Our inspection crews work in the water intakes, outfalls, tanks and tunnels of power stations, where sending divers means shutting plant down. We need a tethered underwater inspection ROV that two people can bring to the waterside and fly from there.

1. Quantity: 10 a year.
2. Work: film, and measure plate and paint thickness, on floors, walls and ceilings. It must hold any pitch from level to standing on end.
3. Water: 150 m deep, fresh or sea, 0 to 40 °C, IP68.
4. Size: through a 700 x 700 mm hatch, at most 1,200 mm long, at most 50 kg in air.
5. Supply: our console and 12 mm tether deliver 400 V DC and 1,500 W, with one RS-485 pair and two video pairs.
6. Flow: hold station bow-on in 0.7 m/s.
7. View: 30° to each side and 60° up and down without moving the vehicle, plus a view astern of the tether.
8. Thickness readings must be square to the surface on walls leaning up to 10°.
9. Payload: a further 1 kg (weight in water) at the bow.
10. Trim: within 0.5 kg of neutral, never heavy, in fresh and sea water.
11. Handling: twice its own weight when lifted by its ends, lifted from above or towed; 200 N on any outer guard. No propulsion unit may touch a flat wall or roof.
12. Service: electronics or a propulsion unit changed at the waterside with hand tools within an hour.
13. Cost: at most €40,000 each in parts and labour, and at most €5,000 in total for tooling.
14. Maker: a small subsea-equipment firm with machining, welding, sheet-metal and assembly shops. Its suppliers cover casting, moulding, forging, printing, extrusion, tube work, rubber, coatings and electronics.

# The design

**What the brief turns into**

- Pressure at 150 m in sea water: 1,025 × 9.81 × 150 = 1.51 MPa.
- Lifting: I estimate 44 kg, so twice the weight is 2 × 44 × 9.81 = 863 N. I use 920 N from above and 460 N at each end grip and tow eye.
- Flow: with a drag area of about 0.2 m², 0.5 × 1,000 × 0.2 × 0.7² = 49 N, before the tether's drag.
- Ten a year and €5,000 for tooling rule out moulds and dies. Shapes come from turning, milling, laser cutting, bending and powder printing.

**Decisions**

1. **One dry barrel carries everything.** It is 230 mm across with a clear dome at each end, and supplies about 32 litres of displacement. Two barrels of the same length and volume would each be 163 mm across. They would need four end closures instead of two, and wet cables between them.

2. **The wall is set by depth.** In 6061 at 5 mm, hoop stress is 1.51 × 115 / 5 = 35 MPa. Buckling governs: it comes at 2.42 × 69,000 × (5 / 230)^2.5 / (0.92 × (648 / 230 − 0.07)) = 4.6 MPa, three times the load. Round the cross tunnel the wall is 8 mm. Even if the opening triples the stress there, 3 × 1.51 × 118 / 8 = 67 MPa, below the roughly 110 MPa yield of welded 6061. Welding distorts the barrel, so the seal seats are bored afterwards.

3. **Six thrusters, with pitch from a triangle.** The vehicle must stand on end, so the lengthwise thrusters are one high and two low, 321 mm apart in height. Each gives about 50 N, so the pitching couple is 50 × 0.321 = 16 N m. The centre of buoyancy is kept only about 23 mm above the centre of gravity, which resists with 44 × 9.81 × 0.023 = 10 N m. Two lengthwise, four upright and one sideways thruster would also do it, but that makes seven units. Here two upright thrusters give heave and roll.

4. **Sideways thrust goes through the hull.** A 120 mm tunnel on the hull's axis pushes sideways with little roll. A thruster above or below the hull would push off-centre and add height. The price is 2.8 litres of buoyancy and a hull split into two bays, joined by wiring past the tunnel's narrowed waist.

5. **The motors run in oil, not behind a deep-water seal.** A dry can would put 15 bar across a turning lip. Instead a sprung piston in a rolling diaphragm keeps the oil slightly above sea pressure, so depth does not load the seals. Two lip seals stand back to back on a ceramic sleeve. One cartridge serves all six places, which helps both cost and spares.
   - The frameless motor gives 0.6 N m, 1.2 N m at peak. At peak the 8 mm shaft sees 16 × 1,200 / (π × 8³) = 12 MPa in plain torsion; even four times that at the pin's cross hole is low for 316 steel.
   - Bearings 608 and 688 carry the shaft.
   - The propeller is 111 mm in a 114 mm throat, leaving 1.5 mm all round.

6. **Power stays within the tether's 1,500 W.** Six motors at 48 V and 4 A take 1,152 W, and two lamps take 80 W. Two converters each feed three motors and a lamp. At peak that is 3 × 8 + 0.85 = 25 A of the 33 A available. Both lie on a 6 mm plate bolted to the water-cooled stern ring.

7. **The camera moves inside the dome.** Pan is ±35° and tilt ±70°. Each stepper gives 0.12 N m at its gearbox, and a 72:18 gear pair raises that to about 0.4 N m after losses. The moving pan group is about 0.55 kg. Even 50 mm off its axis it needs only 0.55 × 9.81 × 0.05 = 0.27 N m. A fixed second camera looks astern.

8. **The probe head squares itself.** Two sprung probes sit in a rimmed head that swivels 15°. Its boom slides out 100 mm and is clamped by hand, which puts the rim 86 mm ahead of the wrapped handle. The handle is 252 mm higher, so a wall leaning in by 10° takes 252 × tan 10° = 44 mm of that lead.

9. **A tube cage opens at both ends.** The 20 x 2 mm tube is 6061-T4, which bends well. Stainless tube would weigh about three times as much per metre. Bow and stern slide off as gates on tenons, after four screws each and, at the stern, the side guards' two bolts, so a dome and its bay come out while the rest stays assembled.
   - Handle roots: 230 × 125 / 464 = 62 MPa, at a weld.
   - Overhead lift: about 780 N of the 920 N goes round the top motor through a 15 x 12 mm stay. Its weakest section, at the foot's upper screw hole, sees 780 × 22 / 130 = 132 MPa in bending, about half the yield of 6061-T6.
   - Arch's tail: the arch runs on 186 mm aft of its post, to a hoop over the ends of the top thruster's vanes. With the hoop at the duct's inlet, the vanes would reach some 11 mm past the line from hoop to stern, about 28° bow-down under a flat roof. A push of 200 N on the hoop gives 200 × 186 / 464 = 80 MPa at the post's weld, or about 86 MPa with the twist from a push on the hoop's side, below the roughly 110 MPa yield there. The lifting hook goes ahead of the post, as 920 N on the tail would bend it; the tail needs a no-lift mark (not in the model yet).

10. **Trim is bolted on.** Each steel block weighs 0.28 kg in water. Two are fitted for fresh water. Sea water lifts about 1.1 kg more, so four more go on. Rigid foam on the barrel and solid rubber wraps keep the trim steady with depth.

**How the pieces are made**

- Barrel, tunnel, end rings, motor cans and caps: turned 6061. Sealing faces on the welded hull are cut after welding.
- Domes: turned from cast acrylic and polished.
- Ducts: turned acetal. Saddles: milled acetal.
- Propellers and vanes: sintered PA12. Sixty propellers a year would not repay moulds within the tooling limit.
- Cage and guards: bent and sawn tube with welded sleeves at bolts, so that tightening cannot crush the tube.
- Trays, bulkhead, skids and guard stays: laser-cut sheet, bent where needed.
- Bought: motors, bearings, seals, converters, cameras, lamps, wet-mate connectors, gauge, probes, floats and foam.

**Cables**

The thruster, lamp, gauge and tether leads end at one port block under the hull. Thruster, lamp and gauge plugs have different pin counts, so none fits another kind's port. The leads are not tied, so each must be cut short enough to stay out of the propellers. Inside, each bay plugs into a dock as it slides home.

**Assembly and service**

1. Weld, bore and finish the hull; fit the filled tunnel thruster, connectors, wiring and docks.
2. Lay the hull in its saddles and strap it; add yokes, foam, rails, keel tubes and skids.
3. Fill and close the other five thruster cartridges; mount them with the arch and guards.
4. Slide in both bays, close the domes and draw a vacuum to prove the seals.
5. Slide on the gates, plug in the leads and trim in a tank.

To reach the electronics, take off a gate (at the bow, unplug the lamps and gauge first; at the stern, unscrew the tow eyes), the dome and four radial screws. Four dome screws then jack the bay past its seals. An outside thruster comes off with its band clamp and plug, after any guard or arch in its way. The tunnel thruster leaves its spider by three screws, once its propeller is off.

**Check against the brief**

1. Ten a year: met; no process needs a larger batch.
2. Any pitch, and so gauging floors and ceilings: to be tested. The couple is 16 N m against 10 N m, or about 12 N m with sea-water ballast, but part of it comes from reversed propellers, which push less. Standing bow-up, the top one must give 12 / 16 = 75% astern; if it can't, the ballast must sit higher. The payload's floats, 252 mm above it on the handle, add 9.81 × 0.252 = 2.5 N m, so they need a lower place (none in the model yet).
3. 150 m, 0 to 40 °C, IP68: the hull's stresses are acceptable; creep buckling of the 8 mm acrylic domes at 40 °C is still to be worked out. Then to be tested under pressure, with converter temperature in 40 °C water.
4. Size and mass: met at 593 wide, 563 high and 1,040 mm long, or 1,134 mm with the boom out, against 700 x 700 and 1,200 mm. Mass is 44 kg by estimate, or 45.3 kg with sea-water ballast, against 50 kg; to be weighed.
5. Supply: met; motors and lamps take 1,232 W at rated load, leaving 268 W for losses and electronics. All six motors at their peak would ask for 6 × 8 × 48 = 2,304 W, so the controller holds them together to 24 A: one may peak only while others take less. The connector's 12 pins take 400 V, earth and the three screened pairs. The buyer must confirm an earth core in the tether and an earth-leakage trip in the console.
6. Flow: to be tested; 150 N ahead leaves about 100 N for the tether.
7. View: met, ±35° and ±70° against 30° and 60°, with a stern camera.
8. Leaning walls: met, 15°, with the boom set out before the dive.
9. Payload: met only with three extra floats, 3 × (0.524 − 0.17) = 1.06 kg of lift.
10. Trim: to be tested in a tank; aimed at 0.2 kg light. Water at 40 °C is 0.8% less dense and can take 44 × 0.008 = 0.35 kg of lift, so one block must come off for it.
11. Handling: lift and guard loads to be proof-tested, with the handle's welds, the tow eyes and the arch's tail first. Clearance to roofs is met: with the vehicle level the guards stand outside every duct, and bow-down under a flat roof the hoop, 560 − 514 = 46 mm above the ends of the top thruster's vanes, meets the roof before they do. Clearance to walls is missed in one attitude: standing on end with a lower quarter turned 45° to a flat wall. Measured that way from the middle of the skids' underside, a low duct reaches (190 − 143) × 0.707 + 75 = 108 mm, and the outrigger, the next part out, only (212 − 65) × 0.707 = 104 mm. Before release each low duct needs a guard bar outside its lower outer quarter (the model has none yet).
12. Service within an hour: to be tested.
13. Cost: not costed; quotes and shop hours are needed before release. The common cartridge, bought motors and tool-free processes serve it.
14. Maker: met; its shops and suppliers cover every process above.

The low righting moment is a deliberate trade. At full dive the upright pair pitches the vehicle with about 10 N m, so it stays level only while the controller holds it with the triangle. The top propeller then runs astern and must still give 10 / 16 = 63% of its 50 N, which is to be tested; with less, the controller must cap the dive thrust.

design.py (build123d, millimetres) builds the pieces and their assembly, and ends with product, the parts list, where each made piece names the folder of its shop programs. Its other words: bodies: what moves as one, the first standing still; joins: how the copies of a body hold; joints: a tree, each at 0 in the pose drawn; stops: copies that meet at the end of a range; couples: gears, screws, belts and cables; springs: their two ends; cables: drawn only; order: each copy with the way it comes from, and how far; show: about six seconds of the product at work; bends: pressed aside as the other moves; yearly: how many are made in a year; spec: the ratings, loads, sizes and flows of such a product; drives: what moves each axis; tools: tool points with their payload; balances: it walks, flies, swims or balances. Part 1 of 5:

FILE: design.py
"""Tethered underwater inspection ROV: a dry hull with two domes in a tube cage, six thrusters and a pan-tilt camera.

x runs aft from the tunnel's axis, y to starboard, z up from the skids. Round pieces are built about their own z axis.
"""
from math import acos, atan2, copysign, cos, degrees, hypot, pi, radians, sin, tan

from build123d import *


# Metric screws: pitch, clearance hole, hexagon socket
PITCH = {3: 0.5, 4: 0.7, 5: 0.8, 6: 1.0}
CLEAR = {3: 3.4, 4: 4.5, 5: 5.5, 6: 6.6}
SOCKET = {3: 2.5, 4: 3, 5: 4, 6: 5}
SUNK_HEAD, WASHER_T = 2.24, 1.6  # ISO 10642 head, in diameters; ISO 7089 washer M6
GRIP, STRETCH = 0.008, 0.97  # a bearing's seat is N7, so much under its radius; rubber wraps are stretched on
TAIL_GRIP = 0.003  # K7 for the thin ring of the 688 bearing, which a tighter seat would pinch

# Hull; stations are measured from the tunnel's axis
AXIS_Z = 258
HULL_R, BAND_R, BAND_END, BARREL_END = 115, 118, 168, 324
BORE_R, SEAT_R, SEAT_L = 110, 110.5, 38  # the seats are bored after welding
RELIEF_R, RELIEF_FROM = 111.5, 313  # the O-rings pass the screw holes unsqueezed
COLLAR_R, TUNNEL_R, TUNNEL_END = 73, 60, 123
TUNNEL_SEAT, TUNNEL_THROAT, WAIST_R, WAIST_END = 5, 45, 63, 76  # the spider's shoulder, the propeller's track and the waist
RING_R, RING_FACE, RETAINER_END = 120, 335, 351
RING_BORE_R, SPIGOT_END, SPIGOT_GROOVES, RING_PLAY = 98, 288, (296.5, 304.5), 0.1
JACK_R, JACK_ANGLES = 114.2, (0, 90, 180, 270)  # four dome screws, run through these threads on to the barrel's end, draw a bay past its seals
CORD, GROOVE_W, GROOVE_DEEP = 3.53, 4.8, 2.75  # ISO 3601 O-ring and its groove
FACE_SEAL_R, LOCK_STATION, DOME_BOLT_R, BULKHEAD_BOLT_R = 103.8, 316, 115.5, 102.5
DOME_R, DOME_CENTRE, DOME_WALL, DOME_FLANGE_R, GASKET_T = 106, 350, 8, 111, 1.5
BOSS_FACE, BRIDLE_X, POD_BOSS_X, BOSS_EDGE = 134, 122, 20, 4
PORT_X, PORT_FACE, PORT_PITCH, PORT_ROW_Y, MIDDLE_PITCH, VENT_ANGLE = -89, 130, 38, 40, 50, 30  # a finger fits between the plugs
PORTS = [(PORT_PITCH * i, s * PORT_ROW_Y) for s in (-1, 1) for i in (-1.5, -0.5, 0.5, 1.5)] + [(MIDDLE_PITCH * i - 1.5 * PORT_PITCH, 0) for i in range(3)]
THRUSTER_PORTS, LAMP_PORTS, GAUGE_PORT, TETHER_PORT, DEPTH_PORT = (6, 3, 7, 2, 4, 5), (0, 1), 9, 8, 10
DOCK_X, DOCK_BOLT_Y, DOCK_FLAT_Y, EARTH_STUD_Y = 72, 84, 104, 99  # flats on the tunnel's collars, inside the barrel
HULL_BOND, EARTH_AT, EARTH_SEAT_D = (0, -28), (-72, -58), 10  # earth screws on the pod boss and in each bay, and their bare seats
PORT_THREAD, TETHER_THREAD, PENETRATOR_THREAD = (11.11, 1.27), (15.875, 1.411), (10, 1)  # 7/16-20 UNF, 5/8-18 UNF and M10 x 1

# Cage
TUBE_D, TUBE_WALL, CAGE_BEND = 20, 2, 65
SIDE_Y, KEEL_Z, RAIL_Z = 108, 14, 372
BOW_X, STERN_X, KEEL_FRONT, KEEL_JOINT, RAKE_X = -470, 487, -500, 281, 381
RAKE_Z = KEEL_Z + STERN_X - RAKE_X
GATE_X, GATE_SCREW = 325, 20  # bow and stern of the cage slide off as gates, to free the domes and bays
TENON_D, TENON_L, TENON_COLLAR, TENON_STUB, TENON_NECK, TENON_LAND = 15.6, 40, 6, 20, 13.6, 6
SLEEVE_D, FLOOD_D = 12, 4  # welded sleeves carry each bolt through its tube; holes flood and drain the tubes
OUTER_Y, INNER_Y, HORN = SIDE_Y + TUBE_D / 2, SIDE_Y - TUBE_D / 2, 5
GUARD_Z, HANDLE_X, HANDLE_TIP, HANDLE_Y, STAY_Z = 163, -385, -530, 65, 208
HANDLE_BAR_W, HANDLE_BOLT_X = 40, 12  # two bolts at each end take the handle's moment
CROSS_BARS = [(-487, KEEL_Z, 0), (RAKE_X + 44, KEEL_Z + 44, 45), (STERN_X, GUARD_Z, 90), (418, RAIL_Z, 0)]  # x, z, slope of the tube
GAUGE_BAR, PROBE_BAR, SENSOR_BOLT_Y, BAR_FLAT = (-418, KEEL_Z, 0), (BOW_X, 96, 90), 12, 8
POST_X, POST_Y, POST_THREAD, FLOOR_BOLT_X, FLOOR_TOP = (-252, 205), 85, 21, 12, KEEL_Z + TUBE_D / 2
SADDLE_X, SADDLE_T, SADDLE_Y, SADDLE_TOP, SADDLE_FOOT, SADDLE_SEAT = (-296, 181), 55, 140, 197, 150, 10
STRAP_X, STRAP_W, STRAP_T, LINER_W, LINER_T, STRAP_BOLT_Y = (-287, 225, 284), 11, 1.5, 16, 3, 127
STRAP_R, BAND_T, LINER_SQUEEZE = HULL_R + LINER_T, 0.8, 0.5
YOKE_T, YOKE_LOW, YOKE_TOP, AFT_YOKE_BOLT_X, YOKE_SLOPE = 38, 337, 385, 240, 10
STRAP_LUG, STRAP_LUG_Y = (8, 13), (-62, -34)  # length and height of the stern strap's lugs, and their outer faces
SKID_X, SKID_L, SKID_T, SKID_IN, SKID_H = sum(POST_X) / 2, 609, 4, 30, 23.5
BALLAST, BALLAST_Y, BALLAST_BOLT_X = (50, 40, 20), 77, 15  # each block weighs 0.28 kg in water
BALLAST_X = (-277, -180, -120, -60, 0, 60, 120, 180, 277)  # stations from the skid's middle
FLOOR_BAR_W, ANODE_Y = 40, 25
BUOYANCY_LOW, BUOYANCY_PLAY = (360, 340), 0.1  # the block's underside to port and to starboard, where it balances the floats
NUT_NOTCH, CABLE_NOTCH, TOP_BOSS, WELD_ROOM = (28, 74), (50, 48), (60, 40), 6  # the notches' length and inner y
OUTRIGGER_W, OUTRIGGER_T, OUTRIGGER_BOLT_Y = 40, 6, 57
TAB_T, GUARD_TAB_T, TAB_W, TAB_REACH, PAD_T = 4, 8, 26, 21, 3
GUARD_STAY_T, GUARD_STAY_BOLTS = 6, [(102, 161), (128, 187)]  # y, z
GUARD_Y, GUARD_ROOT_Y, GUARD_BEND, GUARD_TAB_BEND, WRAP_D = 283, 122, 100, 35, 26
RING_GUARD_D, RING_GUARD_R, RING_GUARD_DROOP, RING_WRAP_D = 16, 78, 10, 25
ARCH_R, ARCH_SLOPE, ARCH_CROWN_X, ARCH_END_X, ARCH_POST_X, HOOP_R = 278, 53, -30, 205, 19, 86  # the hoop stands over the ends of the top thruster's vanes
ARCH_LEG, ARCH_TAIL, FOOT_T, FOOT_BOLT_Y, FOOT_WASHER_T = 33, 12, 4, 28, 1
SHOE_X, SHOE_W, SHOE_H, SHOE_TOP = (5, 62), 24, 10, 31
WEB_BOLT_Z, ARCH_STAY_T, ARCH_STAY_BOLTS = 45, 12, (8, 20)  # the bolt over the can's axis, the screws over the pedestal's foot
LAMP_X, LAMP_Z, LAMP_DIP, LAMP_LUG, LAMP_REACH, BRACKET_T, BRACKET_BOLT_Z = -445, (284, 144), (10, 4), (40, 52), 38, 5, 14
LAMP_LENGTH = (98, 123)
FLOAT_R, FLOAT_EAR, EAR_R, CORD_D = 50, 61, 11, 3
POD_Z, POD_D, POD_CLAMP_X, POD_CLAMP_T, POD_BOLT_Y = 94, 36, (-17, 17), 12, 31
TETHER_CLAMP_X, TETHER_CLAMP, TETHER_BOLT_Y = 229, (30, 34, 13.5), 10  # DIN 3015 clamp for a 12 mm tether
BOOM_RISE, BOOM_D, BOOM_TRAVEL, HOLDER_L, HOLDER_EAR, HOLDER_SLIT = 24, 16, 100, 40, 39, 4  # the probes' boom, stowed
BOOM_COLLAR, BOOM_NECK, HEAD_FROM, SWIVEL_DEEP, SWIVEL = (22, 4), 10, 20, 10.5, 15  # the head tilts 15 degrees on a GE 8 bearing
HEAD_R, HEAD_T, HEAD_RIM, HEAD_WALL = 35, 16, 46, 3
SWIVEL_W, SWIVEL_PLATE_R, SWIVEL_PLATE_T, SWIVEL_BOLT_R = 5, 16, 1.5, 11.8  # the outer ring's width, and the plate that shuts it in
PROBE_Y, PROBE_D, PROBE_TAIL, PROBE_TRAVEL = 24, 10, 6, 10  # the tails clear the boom's collar at full swivel and stroke
SPRING_D, SPRING_WIRE, SPRING_L = 15, 1.2, 22

# Thrusters; stations are measured from the rear of the motor can
TOP_REAR_X, LOW_REAR_X, LOW_Y, LOW_Z, UP_X, UP_CLAMP_Z = -27, 130, 190, 143, -114, 256
CAN_R, CAN_FROM, CAN_TO, CLAMP_AT, PEDESTAL_H, PEDESTAL_W, PEDESTAL_BOLT = 26, 24, 120, 75, 72, 32, 15.5
STERN_PEDESTAL_L, STERN_PEDESTAL_BOLT = 28, 9
PIN_HOLE, DIMPLE, DIMPLES = 2.98, 1.8, (0, 180, 270)  # a 3 mm dowel keeps each can from sliding and turning
TOP_Z, UP_Y = AXIS_Z + BOSS_FACE + PEDESTAL_H, BOSS_FACE + PEDESTAL_H
CAN_BORE_R, SPIGOT_R, CAP_SEAL_R, CAP_GROOVE_W = 22, 21.975, 20.5, 2.7
CAN_RELIEF, CAN_RELIEF_L = 0.8, 7.2  # the O-rings pass the screw holes unsqueezed
TAIL_END, TAIL_SCREWS, TAIL_GROOVE, TAIL_PORT, PORT_SPOT_R, WIRE_WAY_R = 40, 29, 34, 13, 23.5, 14.5
# The can holds 32 mL of oil. A sprung piston in a rolling diaphragm keeps it 0.1 to 0.35 bar over the sea; as filled it can give 2.7 mL and take 1.6 mL
WELL_Y, WELL_R, WELL_END, BEAD_R, BEAD_T, BEAD_SQUEEZE, DIAPHRAGM_T = 4, 11, 25, 13.5, 1.5, 0.3, 0.4  # the well lies off the axis, clear of the wire way
COVER_R, COVER_T, COVER_BOLT_X, CUP_FLOOR, CUP_END = 22, 3, 17, 2.5, 17
BEAD_SEAT = CUP_END + BEAD_T - BEAD_SQUEEZE
PISTON_R, PISTON_L, PISTON_AT, SPRING_SEAT_T = 9, 8.5, 16, 1.5  # the piston's head as filled
PISTON_BOSS_R, SETTING_M, SETTING_L = 3, 3, 12  # while the can is filled, a setting screw through the cover's sea hole holds the piston there
SETTING_DEEP = SETTING_L - (PISTON_AT - PISTON_L)
OIL_SPRING_D, OIL_SPRING_WIRE, OIL_SPRING_L, OIL_SPRING_FREE = 11, 0.8, PISTON_AT - 2 * SPRING_SEAT_T, 26
WIRE_WAY_D, WIRE_WAY_END, TAIL_BORE_R, OIL_WAY_AT, BLEED_AT = 7, 9, 6.5, (6.5, 9.5), 128
STACK_FROM, STACK_TO, AIR_GAP_R, ROTOR_SEAT_R = 51, 96, 13, 6
NOSE_FROM, NOSE_GROOVE, NOSE_SCREWS, NOSE_FACE, NOSE_END, SNOUT_R, SEAL_AT = 104, 107.3, 115, 138, 152, 17, (131, 144)
SEAL_TRACK_D, SEAL_TRACK_L = 10, 42  # a ground ceramic sleeve under both lips
SPIDER_T, SPOKE_W, SPIDER_BOLT_R, THROAT_R = 12, 12, 21.5, 57
SPIDER_END = NOSE_FACE + SPIDER_T
SPOKES, CAN_SCREW_ANGLES, STRUTS, STRUT_W = (90, 210, 330), (90, 210, 330), (90, 210, 330), 5
HUB_FROM, HUB_TO, PROP_R, PROP_PITCH = 154, 178, 55.5, 90
PIN_AT, SHAFT_END, WET_SHAFT_D = 156.5, 189, 7.96
BLADES, BLADE_ANGLE = 5, 60
BLADE_ROWS = [(13, 20, 5), (25, 23, 4), (38, 25, 3), (48, 26, 2.4), (57, 23, 2)]  # radius, chord, thickness
DUCT_FROM, DUCT_TO, DUCT_INLET_R, DUCT_OUTLET_R, DUCT_SEAM = 115, 201, 75, 61, 167
SEAM_HOLES, SEAM_HOLE_D, SEAM_HOLE_DEEP = (35, 215), 6, 3
SHROUD_R, SHROUD_TO = 64, 183
VANE_FROM, VANE_TO, VANE_T, VANE_END_R, VANE_SCREWS = 184, 240, 4, 50, 193
CLAMP_W, CLAMP_T, SLOT_FROM, SLOT_TO = 9, 0.7, 28, 37

# Inside the hull, all; x runs outward from the tunnel in either bay, z from the hull's axis
BULKHEAD_R, BULKHEAD_T, HEAT_PLATE_T, TRAY_T, TRAY_Z, TRAY_FROM, TRAY_Y = 108, 4, 6, 3, -14, 84, 95
TRAY_BOLTS, TRAY_WAYS = [(y, 12) for y in (-60, 0, 60)], [(x, 0) for x in (120, 182, 244)]
TRAY_WAY, BULKHEAD_WAYS = (44, 22, 6), {"Window": (56, (100, 44, 12)), "Slot": (-79, (36, 20, 9))}  # cable ways: z, (length, width, corner)
PLATE_WAY_AT = (58, -30)
DOCK_T, DOCK_Z, DOCK_FOOT = 4, -52, -72  # each bay plugs into its dock as it goes home
DRAWER, DRAWER_FLANGE, DRAWER_BOLT_Y, DRAWER_BACK = (72, 24), (96, 26, 3), 42, 12
LOOP_END, LOOP_W, LOOM_Z, LOOP_Z = 180, 40, -98, {-1: -82, 1: -88}  # each dock's service loop runs out along the floor and back above it, a layer for each row of contacts
LOOM_STRAP_X, LOOM_STRAP_Z, LOOM_STRAP_W, LOOM_STRAP_T = 120, -79.5, 20, 1.5
STANDOFF_D, STANDOFF_L, BOARD_T, BOARD_EDGE = 4.2, 10, 1.6, 4.5
BOARDS = {"driver": (60, 76), "power": (110, 70), "controller": (120, 76), "telemetry": (80, 60)}
DRIVER_AT, POWER_AT, CONTROLLER_AT, TELEMETRY_AT = [(x, side * 54) for side in (-1, 1) for x, _ in TRAY_WAYS], [(182, -53), (182, 53)], (190, 55), (190, -50)
CONVERTER, CONVERTER_Z, CONVERTER_BOLT, THERMAL_PAD_T = (111, 36, 10), 62, (50, 13), 0.5
PLUGS = {  # the middle of each connector on its board
    "driver": {"supply": (-13, -32), "phases": (8, -32), "halls": (-9, 33), "bus": (10, 33)},
    "power": {"inlet": (-46, 0), **{f"driver {k + 1}": (-30 + 16 * k, 29) for k in range(3)}, "lamp": (26, 29), "logic": (49, 0)},
    "controller": {"supply": (-54, 0), "bus": (-54, 18), "link": (-54, -18), "pan": (54, 12), "tilt": (54, -12), "pan home": (40, -33), "tilt home": (26, -33),
                   "depth": (8, -33), "gauge": (-8, -33), "leak fore": (-24, -33), "leak aft": (-38, -33)},
    "telemetry": {"tether": (-35, 0), "link": (0, 25), "bow camera": (35, 9), "stern camera": (35, -9)},
}
MODULE, WHEEL_TEETH, PINION_TEETH, BACKLASH, MOTOR_ANGLE = 1, 72, 18, 0.05, 45
GEAR_CENTRES = MODULE * (WHEEL_TEETH + PINION_TEETH) / 2
PAN, TILT, OVERRUN = 35, 70, 2
PAN_X, TILT_X, PAN_WHEEL_FLAT = 340, 356, 14  # the pan drive stays behind the camera's view at full tilt down
PLATE_T, MOTOR_SUNK, MOTOR_BOLT, STOP_R, HOME_R, FLANGE_TOP, FLANGE_BOLT = 12, 8, 7.5, 22, 29, 5, 10
PAN_DROP, TILT_OFFSET, ARM_T, EDGE_BOLT = 45, 29, 6, 9
TILT_FOOT = PAN_DROP - FLANGE_TOP - ARM_T
GEAR_FROM, GEAR_TO, GEAR_HUB, SET_SCREW_AT = -19, -14, -26, -22.5
CAMERA_R, CAMERA_FRONT, CAMERA_BACK, HOLDER_FOOT = 15, 28, 26, TILT_OFFSET - FLANGE_TOP
STERN_CAMERA_X, SHELF_T, SHELF_BOLTS, LEAK_AT = 390, 3, [(y, -58) for y in (-22, 22)], (0, -98)
LEAK_T, LEAK_GAP = 5, 0.7  # the leak probe's body, and the gap between its electrodes and the barrel's floor
DRAIN_Y, DRAIN_W, DRAIN_TOP = 22, 10, -89  # a notch on each side of the probe drains the dome's room to it

DOWN, UP = (Align.CENTER, Align.CENTER, Align.MAX), (Align.CENTER, Align.CENTER, Align.MIN)
X, Y, Z = Vector(1, 0, 0), Vector(0, 1, 0), Vector(0, 0, 1)
SIDES = (-1, 1)


# Places, sketches and holes
def at(point, way=Z, x=None):
    return Plane(point, x_dir=x, z_dir=way).location


def radial(r, z, angles):
    return [Rot(0, 0, a) * at((r, 0, z), X, Z) for a in angles]


def axial(r, z, angles, way=Z):
    return [Rot(0, 0, a) * at((r, 0, z), way) for a in angles]


def each(frames, places):
    return [f * p for f in frames for p in places]


def outline(points, plane=Plane.XZ):
    """A closed outline through (u, v); a third number rounds that corner."""
    with BuildSketch(plane) as sketch:
        Polygon(*[p[:2] for p in points], align=None)
        for u, v, r in (p for p in points if len(p) > 2):
            fillet(sketch.vertices().sort_by_distance((u, v, 0))[0], r)
    return sketch.sketch


def mirrored(half):
    """The corners of an outline that is symmetric about u = 0."""
    return [*half, *[(-p[0], *p[1:]) for p in reversed(half)]]


def centre_line(corners):
    """Straights and arcs through (x, y, z); a fourth number is the radius of the bend at that corner."""
    points = [Vector(c[:3]) for c in corners]
    edges, here = [], points[0]
    for before, corner, after, row in zip(points, points[1:], points[2:], corners[1:]):
        inward, onward = (corner - before).normalized(), (after - corner).normalized()
        reach = row[3] * tan(radians(inward.get_angle(onward)) / 2)
        start, end = corner - inward * reach, corner + onward * reach
        if (start - here).length > 1e-4:
            edges.append(Edge.make_line(here, start))
        edges.append(Edge.make_tangent_arc(start, inward, end))
        here = end
    return Wire([*edges, Edge.make_line(here, points[-1])])


def tube_section(path, d, bore):
    with BuildSketch(Plane(path @ 0, z_dir=path % 0)) as section:
        Circle(d / 2)
        Circle(bore / 2, mode=Mode.SUBTRACT)
    return section.sketch


def sheet_section(corners, t, plane):
    """Bent sheet seen along its bends: corners of its middle line, with the inside radius of each bend."""
    middle = centre_line([(c[0], c[1], 0, *[r + t / 2 for r in c[2:]]) for c in corners])
    rims = []
    for side in SIDES:
        beside = lambda edge, u: edge @ u + Z.cross(edge % u) * side * t / 2
        rims += [Edge.make_line(beside(e, 0), beside(e, 1)) if e.geom_type == GeomType.LINE else Edge.make_three_point_arc(beside(e, 0), beside(e, 0.5), beside(e, 1)) for e in middle.edges()]
    rims += [Edge.make_line(*[middle @ u + Z.cross(middle % u) * side * t / 2 for side in SIDES]) for u in (0, 1)]
    return plane * Face(Wire(rims))


def drill(places, d, depth, above=0):
    with Locations(*[p * Pos(0, 0, above) for p in places]):
        Cylinder(d / 2, depth + above, align=DOWN, mode=Mode.SUBTRACT)


def dimple(places, d, depth, above=0):
    """A shallow hole that ends in the drill's point."""
    drill(places, d, depth, above)
    with Locations(*[p * Pos(0, 0, -depth) for p in places]):
        Cone(0, d / 2, 0.3 * d, align=DOWN, mode=Mode.SUBTRACT)


def tap(places, m, depth, above=0):
    """A blind thread, drilled three pitches deeper."""
    drill(places, m, depth, above)
    drill(places, m - PITCH[m], depth + 3 * PITCH[m])


def countersink(places, m, depth, above=0):
    rim = SUNK_HEAD * m / 2
    drill(places, CLEAR[m], depth)
    with Locations(*[p * Pos(0, 0, above) for p in places]):
        Cone(m / 2, rim + above, rim + above - m / 2, align=DOWN, mode=Mode.SUBTRACT)


def cope(places, d=TUBE_D, length=80):
    """The hollow that sits on a tube whose axis is the place's z."""
    with Locations(*places):
        Cylinder(d / 2, length, mode=Mode.SUBTRACT)


# Hull
LOCKS = radial(HULL_R - 0.3, LOCK_STATION, (65, 115, 255, 295))  # clear of rails and ducts; uneven, so that a bay fits one way up only
VENT = radial(PORT_FACE, BRIDLE_X, [VENT_ANGLE])[0]
DOME_BOLTS = BULKHEAD_BOLTS = [22.5 + 45 * k for k in range(8)]
BOSS_BOLTS = {"top": [(s * PEDESTAL_BOLT, 0) for s in SIDES], "upright": [(0, s * PEDESTAL_BOLT + UP_CLAMP_Z - AXIS_Z) for s in SIDES],
              "pod": [(x, s * POD_BOLT_Y) for x in POD_CLAMP_X for s in SIDES]}


def make_pressure_hull():
    half = [(RELIEF_R + 0.7, BARREL_END), (HULL_R - 0.5, BARREL_END), (HULL_R, BARREL_END - 0.5), (HULL_R, BAND_END + 3), (BAND_R, BAND_END)]
    seat = [(BORE_R, BARREL_END - SEAT_L - 1), (SEAT_R, BARREL_END - SEAT_L), (SEAT_R, RELIEF_FROM - 3), (RELIEF_R, RELIEF_FROM), (RELIEF_R, BARREL_END - 2)]
    with BuildPart() as barrel:
        revolve(outline([*seat, *half, *[(r, -z) for r, z in reversed(seat + half)]]), Axis.Z)
        cope([at((0, 0, 0), X)], 2 * COLLAR_R + 0.2, 4 * HULL_R)
        for k, (x, y) in enumerate(PORTS):
            drill([at((y, -BAND_R, PORT_X + x), -Y)], 17 if k == TETHER_PORT else 12, 25)  # ways for the leads
        drill([VENT * Pos(0, 0, BAND_R - PORT_FACE)], 12, 12)
        countersink(LOCKS + [Rot(0, 180, 0) * p for p in LOCKS], 4, 7, above=0.4)
    return barrel.part


def make_tunnel():
    seat_from = TUNNEL_SEAT - SPIDER_T - 1
    with BuildPart() as tunnel:
        revolve(outline([(COLLAR_R, -TUNNEL_END, 4), (COLLAR_R, -WAIST_END), (WAIST_R, -WAIST_END), (WAIST_R, WAIST_END), (COLLAR_R, WAIST_END), (COLLAR_R, TUNNEL_END, 4),
                         (TUNNEL_R, TUNNEL_END, 7), (TUNNEL_R, TUNNEL_THROAT + 6), (THROAT_R, TUNNEL_THROAT),
                         (THROAT_R, TUNNEL_SEAT), (TUNNEL_R, TUNNEL_SEAT), (TUNNEL_R, seat_from), (TUNNEL_R + 0.2, seat_from - 2), (TUNNEL_R + 0.2, -TUNNEL_END, 7)]), Axis.Z)
        with Locations(*radial(DOCK_X, 0, (0, 180))):
            Box(2 * DOCK_FLAT_Y, COLLAR_R, COLLAR_R - DOCK_X, align=UP, mode=Mode.SUBTRACT)
        tap([p for s in SIDES for p in radial(DOCK_X, s * DOCK_BOLT_Y, (0, 180))] + radial(DOCK_X, EARTH_STUD_Y, [0]), 4, 7.1)
    return tunnel.part


def boss(length, width, face, threads=(), ports=(), edge=0):
    """A pad that is seal-welded on the barrel's band. Threads (x, y, size, depth) are blind, so that no water gets under it; ports (x, y, size) go through."""
    with BuildPart() as pad:
        with BuildSketch():
            RectangleRounded(length, width, 6)
        extrude(amount=-(face - BAND_R + 20))
        if edge:
            fillet(pad.edges().group_by(Axis.Z)[-1], edge)
        cope([at((0, 0, -face), X)], 2 * BAND_R, length + 2)
        for x, y, m, depth in threads:
            tap([Pos(x, y)], m, depth)
        for x, y, d in ports:
            drill([Pos(x, y)], d, face - BAND_R + 20)
    return pad.part


def make_bridle_boss():
    return boss(70, 52, BOSS_FACE, [(0, 0, 6, 10.5)], edge=BOSS_EDGE)


def make_top_boss():
    return boss(*TOP_BOSS, BOSS_FACE, [(x, y, 5, 11) for x, y in BOSS_BOLTS["top"]])


def make_upright_boss():
    return boss(40, 62, BOSS_FACE, [(x, y, 5, 11) for x, y in BOSS_BOLTS["upright"]])


def make_pod_boss():
    return boss(52, 76, BOSS_FACE, [(x, y, 5, 12) for x, y in BOSS_BOLTS["pod"]] + [(*HULL_BOND, 4, 8)])


def make_port_block():
    return boss(144, 110, PORT_FACE, ports=[(x, -y, (TETHER_THREAD if k == TETHER_PORT else PORT_THREAD)[0]) for k, (x, y) in enumerate(PORTS)])


def make_vent_boss():
    return boss(32, 32, PORT_FACE, ports=[(0, 0, PORT_THREAD[0])])  # on the starboard shoulder, where a hand reaches the vacuum plug


def make_end_ring():
    spigot, step, floor = SEAT_R - RING_PLAY, RELIEF_R - 1.5 * RING_PLAY, SEAT_R - GROOVE_DEEP
    grooves = [p for z in SPIGOT_GROOVES for p in ((spigot, z), (floor, z), (floor, z + GROOVE_W), (spigot, z + GROOVE_W))]
    with BuildPart() as ring:
        revolve(outline([(RING_BORE_R, SPIGOT_END), (spigot - 1, SPIGOT_END), (spigot, SPIGOT_END + 2), *grooves, (spigot, RELIEF_FROM - 1), (step, RELIEF_FROM),
                         (step, BARREL_END), (RING_R - 1, BARREL_END), (RING_R, BARREL_END + 1), (RING_R, RING_FACE), (RING_BORE_R, RING_FACE)]), Axis.Z)
        with BuildSketch(Plane.XY.offset(RING_FACE)):
            Circle(FACE_SEAL_R + GROOVE_W / 2)
            Circle(FACE_SEAL_R - GROOVE_W / 2, mode=Mode.SUBTRACT)
        extrude(amount=-GROOVE_DEEP, mode=Mode.SUBTRACT)
        drill(axial(DOME_BOLT_R, RING_FACE, DOME_BOLTS) + axial(JACK_R, RING_FACE, JACK_ANGLES), 5, RING_FACE - BARREL_END)
        tap([p * Pos(0, 0, step - HULL_R + 0.3) for p in LOCKS], 4, 7.8, above=0.1)
        tap(axial(BULKHEAD_BOLT_R, SPIGOT_END, BULKHEAD_BOLTS, -Z), 4, 9.5)
    return ring.part


def dome_section(r, draft=3):
    """A hemisphere on a slightly flared skirt."""
    a = radians(draft)
    knee = (r * cos(a), DOME_CENTRE + r * sin(a))
    with BuildSketch(Plane.XZ) as section:
        with BuildLine():
            Polyline((0, DOME_CENTRE + r), (0, RING_FACE), (knee[0] + (knee[1] - RING_FACE) * tan(a), RING_FACE), knee)
            RadiusArc(knee, (0, DOME_CENTRE + r), -r)
        make_face()
    return section.sketch


def make_dome():
    with BuildPart() as dome:
        revolve(dome_section(DOME_R), Axis.Z)
        with Locations((0, 0, RING_FACE)):
            Cylinder(DOME_FLANGE_R, DOME_WALL, align=UP)
        revolve(dome_section(DOME_R - DOME_WALL), Axis.Z, mode=Mode.SUBTRACT)
    return dome.part


def make_dome_gasket():
    with BuildPart() as gasket:
        with BuildSketch():
            Circle(DOME_FLANGE_R)
            Circle(DOME_R + 1, mode=Mode.SUBTRACT)
        extrude(amount=GASKET_T)
    return gasket.part


def make_dome_retainer():
    lip, recess = RING_FACE + DOME_WALL + 0.8 * GASKET_T, DOME_FLANGE_R + 0.6
    with BuildPart() as retainer:
        revolve(outline([(recess, RING_FACE), (RING_R, RING_FACE), (RING_R, RETAINER_END), (DOME_R + 2, RETAINER_END), (DOME_R + 1.2, RETAINER_END - 0.8), (DOME_R + 1.2, lip), (recess, lip)]), Axis.Z)
        drill(axial(DOME_BOLT_R, RETAINER_END, DOME_BOLTS), CLEAR[5], RETAINER_END - RING_FACE)
    return retainer.part


# Cage; both sides lie in their own xy plane, with y up
RING_BOLT_X = [UP_X + s * (RING_GUARD_R + TAB_REACH) for s in SIDES]
LAMP_BOLTS = [(BOW_X, z + s * BRACKET_BOLT_Z) for z in LAMP_Z for s in SIDES]
FLOOR_BOLTS = [(x + s * FLOOR_BOLT_X, KEEL_Z) for x in POST_X for s in SIDES]
YOKE_BOLTS = [(STRAP_X[0], RAIL_Z), (AFT_YOKE_BOLT_X, RAIL_Z)]
HANDLE_BOLTS = [(HANDLE_X + s * HANDLE_BOLT_X, RAIL_Z) for s in SIDES]
BOW_CORNERS = [(-GATE_X, RAIL_Z, 0), (BOW_X, RAIL_Z, 0, CAGE_BEND), (BOW_X, KEEL_Z + HORN, 0)]
STERN_CORNERS = [(KEEL_JOINT, KEEL_Z, 0), (RAKE_X, KEEL_Z, 0, CAGE_BEND), (STERN_X, RAKE_Z, 0, CAGE_BEND), (STERN_X, RAIL_Z, 0, CAGE_BEND), (GATE_X, RAIL_Z, 0)]
TENONS = [(-GATE_X, RAIL_Z), (GATE_X, RAIL_Z), (-GATE_X, KEEL_Z), (KEEL_JOINT, KEEL_Z)]
GATE_SCREWS = [(x + copysign(GATE_SCREW, x), z) for x, z in TENONS]
TUBE_SPANS = {"Top rail": (TENON_COLLAR - GATE_X, GATE_X - TENON_COLLAR), "Keel tube": (TENON_COLLAR - GATE_X, KEEL_JOINT - TENON_COLLAR), "Bow keel": (KEEL_FRONT, -GATE_X)}
SLEEVES = {  # short ones where a cross member's hollow meets the tube, long ones where a flat face or a nut does
    "Short sleeve": {"Top rail": YOKE_BOLTS, "Keel tube": FLOOR_BOLTS, "Bow keel": [CROSS_BARS[0], GAUGE_BAR], "Bow hoop": [*HANDLE_BOLTS, PROBE_BAR], "Stern hoop": CROSS_BARS[1:4]},
    "Long sleeve": {"Top rail": [(x, RAIL_Z) for x in RING_BOLT_X], "Bow hoop": LAMP_BOLTS + [(BOW_X, STAY_Z)]},
}
HANDLE_ROOT = HANDLE_X - HANDLE_BAR_W / 2
HANDLE_CORNERS = [(HANDLE_ROOT, -HANDLE_Y, 0), (HANDLE_TIP, -HANDLE_Y, 0, 50), (HANDLE_TIP, HANDLE_Y, 0, 50), (HANDLE_ROOT, HANDLE_Y, 0)]
HANDLE_FLOODS = [Pos(bend @ 0.5) for bend in centre_line(HANDLE_CORNERS).edges().filter_by(GeomType.CIRCLE)]  # in the corners, where a lift hardly bends the tube


def tube_holes(name, gate_screws, floods):
    cope([Pos(p[:2]) for rows in SLEEVES.values() for p in rows.get(name, [])], SLEEVE_D)
    for p in gate_screws:
        cope([Pos(p)], CLEAR[6])
    cope([at((x, z, 0), way) for x, z, way in floods], FLOOD_D, 2 * TUBE_D)


def straight_tube(name, z, gate_screws, floods):
    start, end = TUBE_SPANS[name]
    with BuildPart() as tube:
        with BuildSketch(Plane((start, z, 0), z_dir=X)):
            Circle(TUBE_D / 2)
            Circle(TUBE_D / 2 - TUBE_WALL, mode=Mode.SUBTRACT)
        extrude(amount=end - start)
        tube_holes(name, gate_screws, [(x, z, Y) for x in floods])
    return tube.part


def make_top_rail():
    return straight_tube("Top rail", RAIL_Z, [], (-250, 200))


def make_keel_tube():
    return straight_tube("Keel tube", KEEL_Z, [], (-200, 150))


def make_bow_keel():
    return straight_tube("Bow keel", KEEL_Z, GATE_SCREWS[2:3], (-385,))


def make_bow_hoop():
    path = centre_line(BOW_CORNERS)
    with BuildPart() as hoop:
        sweep(tube_section(path, TUBE_D, TUBE_D - 2 * TUBE_WALL), path)
        cope([at((BOW_X, KEEL_Z, 0), X)])
        tube_holes("Bow hoop", GATE_SCREWS[:1], [(HANDLE_X, RAIL_Z, Y), (BOW_X, KEEL_Z + 22, X), (BOW_X, KEEL_Z + 32, X)])
    return hoop.part


def make_stern_hoop():
    path = centre_line(STERN_CORNERS)
    with BuildPart() as hoop:
        sweep(tube_section(path, TUBE_D, TUBE_D - 2 * TUBE_WALL), path)
        tube_holes("Stern hoop", GATE_SCREWS[1::2], [(385, RAIL_Z, Y), (338, KEEL_Z, Y)])
    return hoop.part


def make_tenon():
    """Its stub is welded into a rail or keel tube; a gate's tube slides on up to the collar at z = 0 and is screwed to it. It is barrelled, so that a gate that is pulled askew doesn't lock."""
    r, neck, back = TENON_D / 2, TENON_NECK / 2, -TENON_COLLAR - TENON_STUB
    with BuildPart() as tenon:
        revolve(outline([(0, back), (r - 0.8, back), (r, back + 0.8), (r, -TENON_COLLAR), (TUBE_D / 2, -TENON_COLLAR), (TUBE_D / 2, 0), (neck, 0), (neck, 5),
                         (r, GATE_SCREW - TENON_LAND / 2), (r, GATE_SCREW + TENON_LAND / 2), (neck - 0.5, TENON_L), (0, TENON_L)]), Axis.Z)
        cope([at((0, 0, GATE_SCREW), X)], 6)
    return tenon.part


def sleeve(inner_end):
    r, bore = SLEEVE_D / 2 - 0.05, CLEAR[6] / 2
    with BuildPart() as bush:
        revolve(outline([(bore, inner_end[0]), *inner_end[1:], (r, TUBE_D / 2), (bore, TUBE_D / 2)]), Axis.Z)
    return bush.part


def make_short_sleeve():
    """The cone stays inside the tube's outline, and the weld round it is dressed flush."""
    return sleeve([-9.4, (SLEEVE_D / 2 - 0.05, -7.9)])


def make_long_sleeve():
    return sleeve([-TUBE_D / 2, (SLEEVE_D / 2 - 0.05, -TUBE_D / 2)])


def coped_ends(m=6, z=0, xs=(0,), way=X):
    """Both ends of a cross member: a hollow for the side tube, and threads for its bolts."""
    cope([at((0, s * SIDE_Y, z), way) for s in SIDES])
    tap([at((x, s * INNER_Y, z), Y * s) for s in SIDES for x in xs], m, 3 * m, above=2)


def make_cross_bar():
    with BuildPart() as bar:
        Cylinder(TUBE_D / 2, 2 * (SIDE_Y - HORN), rotation=(90, 0, 0))
        coped_ends()
    return bar.part


def make_sensor_bar():
    with BuildPart() as bar:
        add(make_cross_bar())
        with Locations(*[(0, 0, s * (BAR_FLAT + 5)) for s in SIDES]):
            Box(TUBE_D + 2, 64, 10, mode=Mode.SUBTRACT)
        cope([Pos(0, s * SENSOR_BOLT_Y) for s in SIDES], CLEAR[5])
    return bar.part


def make_bow_stay():
    with BuildPart() as stay:
        Cylinder(5, 2 * INNER_Y)
        tap([at((0, 0, s * INNER_Y), Z * s) for s in SIDES], 5, 12)
    return stay.part


def make_handle():
    path = centre_line(HANDLE_CORNERS)
    with BuildPart() as handle:
        sweep(tube_section(path, TUBE_D, TUBE_D - 2 * TUBE_WALL), path)
        cope(HANDLE_FLOODS, FLOOD_D)
    return handle.part


def make_handle_bar():
    """. The handle is welded to its front; its waist clears the dome."""
    w = HANDLE_BAR_W / 2
    with BuildPart() as bar:
        extrude(outline(mirrored([(SIDE_Y - HORN, -w), (SIDE_Y - HORN, w), (72, w, 5), (60, 0, 12)]), Plane.YX), TUBE_D / 2, both=True)
        coped_ends(xs=(-HANDLE_BOLT_X, HANDLE_BOLT_X))
    return bar.part


UNDER_SCREWS = [at((0, s * ANODE_Y, -2), -Z) for s in SIDES]


def make_floor_bar():
    with BuildPart() as bar:
        Box(FLOOR_BAR_W, 2 * (SIDE_Y - HORN), TUBE_D)
        coped_ends(xs=(-FLOOR_BOLT_X, FLOOR_BOLT_X))
        under = [at((0, s * POST_Y, -TUBE_D / 2), -Z) for s in SIDES]
        drill(under, CLEAR[6], TUBE_D)
        drill(under, 11, 7)
        cope([Pos(0, s * OUTRIGGER_BOLT_Y) for s in SIDES], 6)
        cope([Pos(0, 0)], 4)  # bonding lead
        drill(UNDER_SCREWS, CLEAR[4], TUBE_D)  # for the anodes, which stand on the aft bar
        drill(UNDER_SCREWS, 8, 0, above=TUBE_D)
    return bar.part


POST_FOOT = (FLOOR_TOP, FLOOR_TOP + OUTRIGGER_T)


def post(length):
    with BuildPart() as pillar:
        Cylinder(TUBE_D / 2, length, align=UP)
        chamfer(pillar.edges().filter_by(GeomType.CIRCLE), 0.5)
        tap([at((0, 0, 0), -Z), Pos(0, 0, length)], 6, POST_THREAD)
    return pillar.part


def make_fore_post():
    return post(SADDLE_FOOT - POST_FOOT[0])


def make_aft_post():
    return post(SADDLE_FOOT - POST_FOOT[1])


def saddle(k):
    """About the hull's axis; x from its forward face."""
    top, foot, keel = SADDLE_TOP - AXIS_Z, SADDLE_FOOT - AXIS_Z, POD_Z + TETHER_CLAMP[2] - AXIS_Z
    belly = (22, keel, 4) if k else (40, foot - 27, 12)
    with BuildPart() as block:
        extrude(outline(mirrored([belly, (68, foot, 12), (SADDLE_Y, foot, 3), (SADDLE_Y, top, 3)]), Plane.YZ), SADDLE_T)
        cope([at((0, 0, 0), X)], 2 * STRAP_R, 3 * SADDLE_T)
        seats = [Pos(POST_X[k] - SADDLE_X[k], s * POST_Y, foot + SADDLE_SEAT) for s in SIDES]
        drill(seats, CLEAR[6], SADDLE_SEAT)
        drill(seats, 13, 0, above=40)
        tap([Pos(STRAP_X[k] - SADDLE_X[k], s * STRAP_BOLT_Y, top) for s in SIDES], 5, 17)
        if k == 0:
            tap([at((SADDLE_T, s * GUARD_ROOT_Y, GUARD_Z + TAB_REACH - AXIS_Z), X) for s in SIDES], 6, 21)
        else:
            tap([at((0, s * y, z - AXIS_Z), -X) for s in SIDES for y, z in GUARD_STAY_BOLTS], 6, 21)
            tap([at((TETHER_CLAMP_X - SADDLE_X[k], s * TETHER_BOLT_Y, keel), -Z) for s in SIDES], 6, 21)
    return block.part


def make_fore_saddle():
    return saddle(0)


def make_aft_saddle():
    return saddle(1)


STRAP_TURN = RAIL_Z - AXIS_Z + TUBE_D / 2 * tan(radians(45 - YOKE_SLOPE / 2))  # the stern strap turns round each rail and climbs the aft yoke's shoulder
STRAP_KNEE = OUTER_Y - (YOKE_TOP - AXIS_Z - STRAP_TURN) / tan(radians(YOKE_SLOPE))


def make_fore_yoke():
    """Ties the top rails, bears on the fore strap and carries the arch's feet."""
    with BuildPart() as block:
        extrude(outline(mirrored([(SIDE_Y - HORN, YOKE_LOW - AXIS_Z, 3), (SIDE_Y - HORN, YOKE_TOP - AXIS_Z)]), Plane.YZ), YOKE_T / 2, both=True)
        cope([at((0, 0, 0), X)], 2 * (STRAP_R + STRAP_T))
        coped_ends(z=RAIL_Z - AXIS_Z)
        drill([Pos(0, s * FOOT_BOLT_Y, YOKE_TOP - AXIS_Z) for s in SIDES], 5, 20)
    return block.part


def make_aft_yoke():
    """Bears on the stern liner; two shallow arms run forward along the rails to its bolts."""
    end, top, rail, bolt = SIDE_Y - HORN, YOKE_TOP - AXIS_Z, RAIL_Z - AXIS_Z, AFT_YOKE_BOLT_X - STRAP_X[2]
    shoulder = [(end, top - (end - STRAP_KNEE) * tan(radians(YOKE_SLOPE))), (STRAP_KNEE, top, 20)]
    with BuildPart() as block:
        extrude(outline(mirrored([(end, YOKE_LOW - AXIS_Z, 3), *shoulder]), Plane.YZ), YOKE_T / 2, both=True)
        for s in SIDES:
            extrude(outline([(s * p[0], *p[1:]) for p in [(72, rail - 11, 3), (end, rail - 11), *shoulder, (72, top)]], Plane.YZ), 8 - bolt, dir=-X)
        cope([at((0, 0, 0), X)], 2 * STRAP_R)
        cope([at((0, s * SIDE_Y, rail), X) for s in SIDES], length=4 * YOKE_T)
        tap([at((bolt, s * INNER_Y, rail), Y * s) for s in SIDES], 6, 18, above=2)
    return block.part


def make_saddle_strap():
    y, foot = STRAP_R + STRAP_T / 2, SADDLE_TOP - AXIS_Z + STRAP_T / 2
    with BuildPart() as strap:
        extrude(sheet_section(mirrored([(SADDLE_Y - 1, foot), (y, foot, 2), (y, y, STRAP_R)]), STRAP_T, Plane.YZ), STRAP_W / 2, both=True)
        drill([Pos(0, s * STRAP_BOLT_Y, foot + 1) for s in SIDES], CLEAR[5], 2)
    return strap.part


STRAP_SCREW = at((0, STRAP_LUG_Y[0], YOKE_TOP - AXIS_Z + STRAP_LUG[1] / 2), -Y)


def make_stern_strap():
    """A band round hull, rails and aft yoke; a screw draws its two lugs together on the yoke."""
    t, top = BAND_T / 2, YOKE_TOP - AXIS_Z
    side = [(STRAP_KNEE + t * tan(radians(YOKE_SLOPE / 2)), top + t, 20), (OUTER_Y + t, STRAP_TURN + t * tan(radians(45 - YOKE_SLOPE / 2)), TUBE_D / 2), (STRAP_R + t, -STRAP_R - t, STRAP_R)]
    with BuildPart() as strap:
        extrude(sheet_section([(STRAP_LUG_Y[1], top + t), *mirrored(side), (STRAP_LUG_Y[0], top + t)], BAND_T, Plane.YZ), STRAP_W / 2, both=True)
        with Locations(*[(0, y - s * STRAP_LUG[0] / 2, top) for y, s in zip(STRAP_LUG_Y, SIDES)]):
            Box(STRAP_W, *STRAP_LUG, align=UP)
        drill([STRAP_SCREW], 6, STRAP_LUG_Y[1] - STRAP_LUG_Y[0])
    return strap.part


def make_skid():
    """The starboard skid, about its middle; turned round it serves to port."""
    y = OUTER_Y + SKID_T / 2
    with BuildPart() as skid:
        extrude(sheet_section([(SKID_IN, SKID_T / 2), (y, SKID_T / 2, 5), (y, SKID_H)], SKID_T, Plane.YZ), SKID_L / 2, both=True)
        with BuildSketch():
            with Locations((0, SKID_IN + 12)):
                with GridLocations(60, 0, 10, 1):
                    SlotOverall(36, 10)
        extrude(amount=SKID_T, mode=Mode.SUBTRACT)
        cope([at((x - SKID_X, y, z), Y) for x, z in FLOOR_BOLTS], CLEAR[6], 2 * SKID_T)
        bolts = [x + s * BALLAST_BOLT_X for x in BALLAST_X for s in SIDES]
        countersink([at((x, BALLAST_Y, 0), -Z) for x in bolts], 4, SKID_T)
    return skid.part


def make_ballast_block():
    with BuildPart() as block:
        Box(*BALLAST, align=UP)
        tap([at((s * BALLAST_BOLT_X, 0, 0), -Z) for s in SIDES], 4, 10)
    return block.part


def make_outrigger():
    low, high = FLOOR_TOP + OUTRIGGER_T / 2, LOW_Z - PEDESTAL_H - OUTRIGGER_T / 2
    knee = OUTER_Y + 4
    with BuildPart() as plate:
        extrude(sheet_section([(45, low), (knee, low, 9), (knee + high - low, high, 9), (LOW_Y + 22, high)], OUTRIGGER_T, Plane.YZ), OUTRIGGER_W / 2, both=True)
        cope([Pos(0, y, low) for y in (OUTRIGGER_BOLT_Y, POST_Y)], CLEAR[6], 10)
        cope([Pos(0, LOW_Y + s * STERN_PEDESTAL_BOLT, high) for s in SIDES], CLEAR[5], 10)
    return plate.part


# Guards and arch
TAB_KNEE = Vector(STERN_X - 14, OUTER_Y + TAB_T / 2)
TAB_LEG, TAB_OUT = (Vector(-1, 0).rotate(Axis.Z, GUARD_TAB_BEND), Vector(0, 1).rotate(Axis.Z, GUARD_TAB_BEND))
GUARD_END = TAB_KNEE + TAB_LEG * 18 + TAB_OUT * TAB_T / 2
GUARD_KNEE = GUARD_END + TAB_OUT * (GUARD_Y - GUARD_END.Y) / TAB_OUT.Y
GUARD_CORNERS = [(SADDLE_X[0] + SADDLE_T + GUARD_TAB_T, GUARD_ROOT_Y, 0), (-190, GUARD_ROOT_Y, 0, GUARD_BEND), (120, GUARD_Y, 0, GUARD_BEND), (*GUARD_KNEE, GUARD_BEND), tuple(GUARD_END)]
RING_KNEE_Y, RING_TIP_Y = OUTER_Y + 38, UP_Y + RING_GUARD_R
RING_TIP_Z = (RING_KNEE_Y - RING_TIP_Y) * tan(radians(RING_GUARD_DROOP))
RING_CORNERS = mirrored([(RING_GUARD_R, OUTER_Y + PAD_T + GUARD_TAB_T, 0), (RING_GUARD_R, RING_KNEE_Y, 0, RING_GUARD_R), (RING_GUARD_R, RING_TIP_Y, RING_TIP_Z, RING_GUARD_R)])
ARCH_Z, ARCH_REACH = TOP_Z + HOOP_R, ARCH_R * tan(radians(ARCH_SLOPE / 2))
ARCH_DOWN = Vector(-1, 0).rotate(Axis.Z, ARCH_SLOPE)
ARCH_KNEE = Vector(ARCH_CROWN_X - ARCH_REACH, ARCH_Z)
ARCH_BOLT = ARCH_KNEE + ARCH_DOWN * (ARCH_REACH + ARCH_LEG)
ARCH_CORNERS = [tuple(ARCH_BOLT + ARCH_DOWN * ARCH_TAIL), (*ARCH_KNEE, ARCH_R), (ARCH_END_X - HORN, ARCH_Z, 0)]
DUCT_HOOP_CORNERS = mirrored([(HOOP_R, -4, 0), (HOOP_R, HOOP_R, 0, HOOP_R)])
ARCH_VENT = at((ARCH_END_X - 25, ARCH_Z, 0), Y)  # arch and hoop let their air out at the crown


def make_side_guard():
    path = centre_line(GUARD_CORNERS)
    with BuildPart() as guard:
        sweep(tube_section(path, TUBE_D, TUBE_D - 2 * TUBE_WALL), path)
        cope([Pos(path @ 0.1)], FLOOD_D)  # through both walls, so that it vents and drains either way up
    return guard.part


def make_ring_guard():
    path = centre_line(RING_CORNERS)
    with BuildPart() as guard:
        sweep(tube_section(path, RING_GUARD_D, RING_GUARD_D - 4), path)
    return guard.part


def make_guard_tab():
    with BuildPart() as tab:
        with BuildSketch():
            SlotCenterPoint((TAB_REACH / 2, 0), (0, 0), TAB_W)
        extrude(amount=GUARD_TAB_T)
        cope([Pos(TAB_REACH, 0)], CLEAR[6])
        cope([Pos(0, 0)], 8)  # floods the tube
    return tab.part


def make_rail_pad():
    """. Welded on a top rail round its sleeve, as a flat seat as wide as the ring guard's tab."""
    with BuildPart() as pad:
        Box(TAB_W, TAB_W, PAD_T + HORN, align=DOWN)
        cope([at((0, 0, -PAD_T - TUBE_D / 2), X)])
        cope([Pos(0, 0)], SLEEVE_D + 0.5)
    return pad.part


def make_guard_stay():
    """. Reaches from the aft saddle over the motor can, and holds the side guard in its fork; x outboard, y up."""
    over, fork, tip = LOW_Z + CAN_R + 6, WRAP_D / 2 + 7, GUARD_Y + 4
    with BuildPart() as stay:
        extrude(outline([(92, SADDLE_FOOT + 1, 5), (SADDLE_Y - 2, SADDLE_FOOT + 1, 8), (LOW_Y - 28, over, 20), (LOW_Y + 46, over, 20), (GUARD_Y - 21, GUARD_Z - fork, 12), (tip, GUARD_Z - fork, 3),
                         (tip, GUARD_Z + fork, 3), (GUARD_Y - 40, SADDLE_TOP, 40), (120, SADDLE_TOP, 8), (92, 167, 8)], Plane.XY), GUARD_STAY_T / 2, both=True)
        with BuildSketch():
            SlotCenterPoint((tip, GUARD_Z), (GUARD_Y, GUARD_Z), WRAP_D + 0.6)
        extrude(amount=GUARD_STAY_T, both=True, mode=Mode.SUBTRACT)
        cope([Pos(p) for p in GUARD_STAY_BOLTS], CLEAR[6])
    return stay.part

def make_stern_tab():
    with BuildPart() as tab:
        extrude(sheet_section([(STERN_X + 11, TAB_KNEE.Y), (TAB_KNEE.X, TAB_KNEE.Y, 5), tuple(TAB_KNEE + TAB_LEG * 32)[:2]], TAB_T, Plane.XY), TAB_W / 2, both=True)
        cope([at((STERN_X, OUTER_Y, 0), Y)], CLEAR[6], 3 * TAB_T)
    return tab.part


def make_arch():
    path = centre_line(ARCH_CORNERS)
    with BuildPart() as arch:
        sweep(tube_section(path, TUBE_D, TUBE_D - 2 * TUBE_WALL), path)
        cope([Pos(ARCH_END_X, ARCH_Z)], TUBE_D + 0.5)
        cope([Pos(ARCH_BOLT)], SLEEVE_D)
        drill([ARCH_VENT], FLOOD_D, 0, above=TUBE_D)
    return arch.part


def make_duct_hoop():
    path = centre_line(DUCT_HOOP_CORNERS)
    with BuildPart() as hoop:
        sweep(tube_section(path, TUBE_D, TUBE_D - 2 * TUBE_WALL), path)
        drill([at((0, HOOP_R, 0), Y)], FLOOD_D, 0, above=TUBE_D)
    return hoop.part


def make_arch_post():
    length = HOOP_R - SHOE_TOP
    with BuildPart() as pillar:
        Cylinder(TUBE_D / 2, length - HORN, align=UP)
        cope([at((0, 0, length), X)])
    return pillar.part


def make_arch_shoe():
    """Lies on the top thruster's can, under its band clamp."""
    with BuildPart() as shoe:
        with Locations((sum(SHOE_X) / 2, 0, SHOE_TOP)):
            Box(SHOE_X[1] - SHOE_X[0], SHOE_W, SHOE_H, align=DOWN)
        cope([at((0, 0, 0), X)], 2 * CAN_R, 200)
    return shoe.part


def make_arch_web():
    clamp, left, right, top = TOP_REAR_X + CLAMP_AT, ARCH_POST_X + TUBE_D / 2, TOP_REAR_X + DUCT_FROM - 3, HOOP_R - WRAP_D / 2 - 0.5
    with BuildPart() as web:
        extrude(outline([(left, SHOE_TOP), (clamp - 7, SHOE_TOP), (clamp - 7, SHOE_TOP + 5, 2), (clamp + 7, SHOE_TOP + 5, 2), (clamp + 7, SHOE_TOP),
                         (right, SHOE_TOP, 2), (right, top, 2), (left, top)]), TAB_T / 2, both=True)
        cope([at((clamp, 0, WEB_BOLT_Z), Y)], CLEAR[6])
    return web.part


STAY_FOOT_Y = PEDESTAL_W / 2 + ARCH_STAY_T
STAY_SCREWS = [at((0, STAY_FOOT_Y, z - PEDESTAL_H), Y) for z in ARCH_STAY_BOLTS]


def make_arch_stay():
    """. Takes a lift from the arch's web round the starboard side of the can into the top pedestal; about the can's axis."""
    foot, knee, inner, outer = 1 - PEDESTAL_H, SLOT_FROM - PEDESTAL_H - 1, CAN_R + 3, CAN_R + 18
    with BuildPart() as stay:
        extrude(outline([(TAB_T / 2, WEB_BOLT_Z - 8), (TAB_T / 2, WEB_BOLT_Z + 9), (outer, WEB_BOLT_Z + 9, 20), (outer, knee + 17, 20), (STAY_FOOT_Y, knee + 1, 6), (STAY_FOOT_Y, foot, 2),
                         (PEDESTAL_W / 2, foot), (PEDESTAL_W / 2, knee + 3), (inner, knee + 23, 15), (inner, WEB_BOLT_Z - 8, 14)], Plane.YZ), ARCH_STAY_T / 2, both=True)
        tap([at((0, TAB_T / 2, WEB_BOLT_Z), -Y)], 6, 18)
        drill(STAY_SCREWS, CLEAR[6], ARCH_STAY_T)
    return stay.part


def arch_foot(side):
    """One cheek of the arch's clevis, from the middle of the fore yoke's top."""
    y = side * (TUBE_D + FOOT_T) / 2
    with BuildPart() as foot:
        extrude(sheet_section([(side * (FOOT_BOLT_Y + 9), FOOT_T / 2), (y, FOOT_T / 2, 5), (y, 60)], FOOT_T, Plane.YZ), 28, both=True)
        extrude(outline([(-28, -1), (28, -1), (28, 43, 10), (2, 43, 20), (-28, 14, 8)]), 50, both=True, mode=Mode.INTERSECT)
        cope([at((ARCH_BOLT.X - STRAP_X[0], y, ARCH_BOLT.Y - YOKE_TOP), Y)], CLEAR[6], 10)
        cope([Pos(0, side * FOOT_BOLT_Y)], CLEAR[5], 10)
    return foot.part


def make_port_arch_foot():
    return arch_foot(-1)


def make_starboard_arch_foot():
    return arch_foot(1)


def make_lamp_bracket():
    with BuildPart() as bracket:
        extrude(outline([(-8, -22, 6), (10, -22, 6), (LAMP_X - BOW_X + 11, -9, 6), (LAMP_X - BOW_X + 11, 9, 6), (10, 22, 6), (-8, 22, 6)], Plane.XY), BRACKET_T)
        cope([Pos(0, s * BRACKET_BOLT_Z) for s in SIDES], 5)
        cope([Pos(LAMP_X - BOW_X, 0)], CLEAR[6])
    return bracket.part


POD_DROP = AXIS_Z - BOSS_FACE - POD_Z
POD_PINCH = at((0, -9, -POD_D / 2 - 12), -Y)


def make_pod_clamp():
    r = POD_D / 2 + 6
    with BuildPart() as clamp:
        extrude(outline(mirrored([(9, -r - 12, 2), (9, -r + 1, 4), (r, -r / 2, 14), (r, POD_DROP - 6, 2.5), (POD_BOLT_Y + 7, POD_DROP - 6), (POD_BOLT_Y + 7, POD_DROP)]), Plane.YZ), POD_CLAMP_T / 2, both=True)
        cope([at((0, 0, 0), X)], POD_D)
        Box(2 * POD_CLAMP_T, 5, 2 * r, align=DOWN, mode=Mode.SUBTRACT)
        drill([Pos(0, s * POD_BOLT_Y, POD_DROP) for s in SIDES], CLEAR[5], 6)
        drill([POD_PINCH], CLEAR[4], 9)
        drill([POD_PINCH], 4, 18)
    return clamp.part


# The probes' boom, all; z points forward from the holder's front, x up
HOLDER_PINCH = at((HOLDER_EAR, -10, -HOLDER_L / 2), -Y)
SWIVEL_AT, BOOM_END = HEAD_FROM + SWIVEL_DEEP, -HOLDER_L - BOOM_TRAVEL
SWIVEL_BOLTS = axial(SWIVEL_BOLT_R, 0, (0, 120, 240))


def holder_block():
    """Stands behind the sensor bar's flat."""
    with BuildPart() as block:
        extrude(outline(mirrored([(20, -10, 4), (20, 8, 4), (13, 16, 10), (13, BOOM_RISE + 3, 6), (10, HOLDER_EAR - 6, 6), (10, HOLDER_EAR + 7, 2)]), Plane.YX), HOLDER_L)
        cope([Pos(BOOM_RISE, 0)], BOOM_D, 2 * HOLDER_L)
        tap([Pos(0, s * SENSOR_BOLT_Y) for s in SIDES], 5, 16)
        drill([HOLDER_PINCH], CLEAR[5], 10)
        drill([HOLDER_PINCH], 5, 20)
    return block.part


def make_probe_holder():
    """A slit clamp; its screw holds the boom stowed, or run out ahead of the handle."""
    with BuildPart() as holder:
        add(holder_block())
        with Locations((HOLDER_EAR, 0, 0)):
            Box(2 * (HOLDER_EAR - BOOM_RISE), HOLDER_SLIT, HOLDER_L, align=DOWN, mode=Mode.SUBTRACT)
    return holder.part


def make_probe_boom():
    r, (collar, thick), neck, seat = BOOM_D / 2 - 0.04, BOOM_COLLAR, BOOM_NECK / 2, SWIVEL_AT + 3.8
    with BuildPart() as boom:
        revolve(outline([(0, BOOM_END), (r - 0.5, BOOM_END), (r, BOOM_END + 0.5), (r, 0), (collar / 2, 0), (collar / 2, thick), (neck, thick), (neck, SWIVEL_AT - 4),
                         (3.99, SWIVEL_AT - 4), (3.99, seat - 0.3), (3.7, seat), (0, seat)]), Axis.Z)
        tap([Pos(0, 0, seat)], 4, 11)
        tap([at((0, 0, BOOM_END), -Z)], 6, 13)
    return boom.part
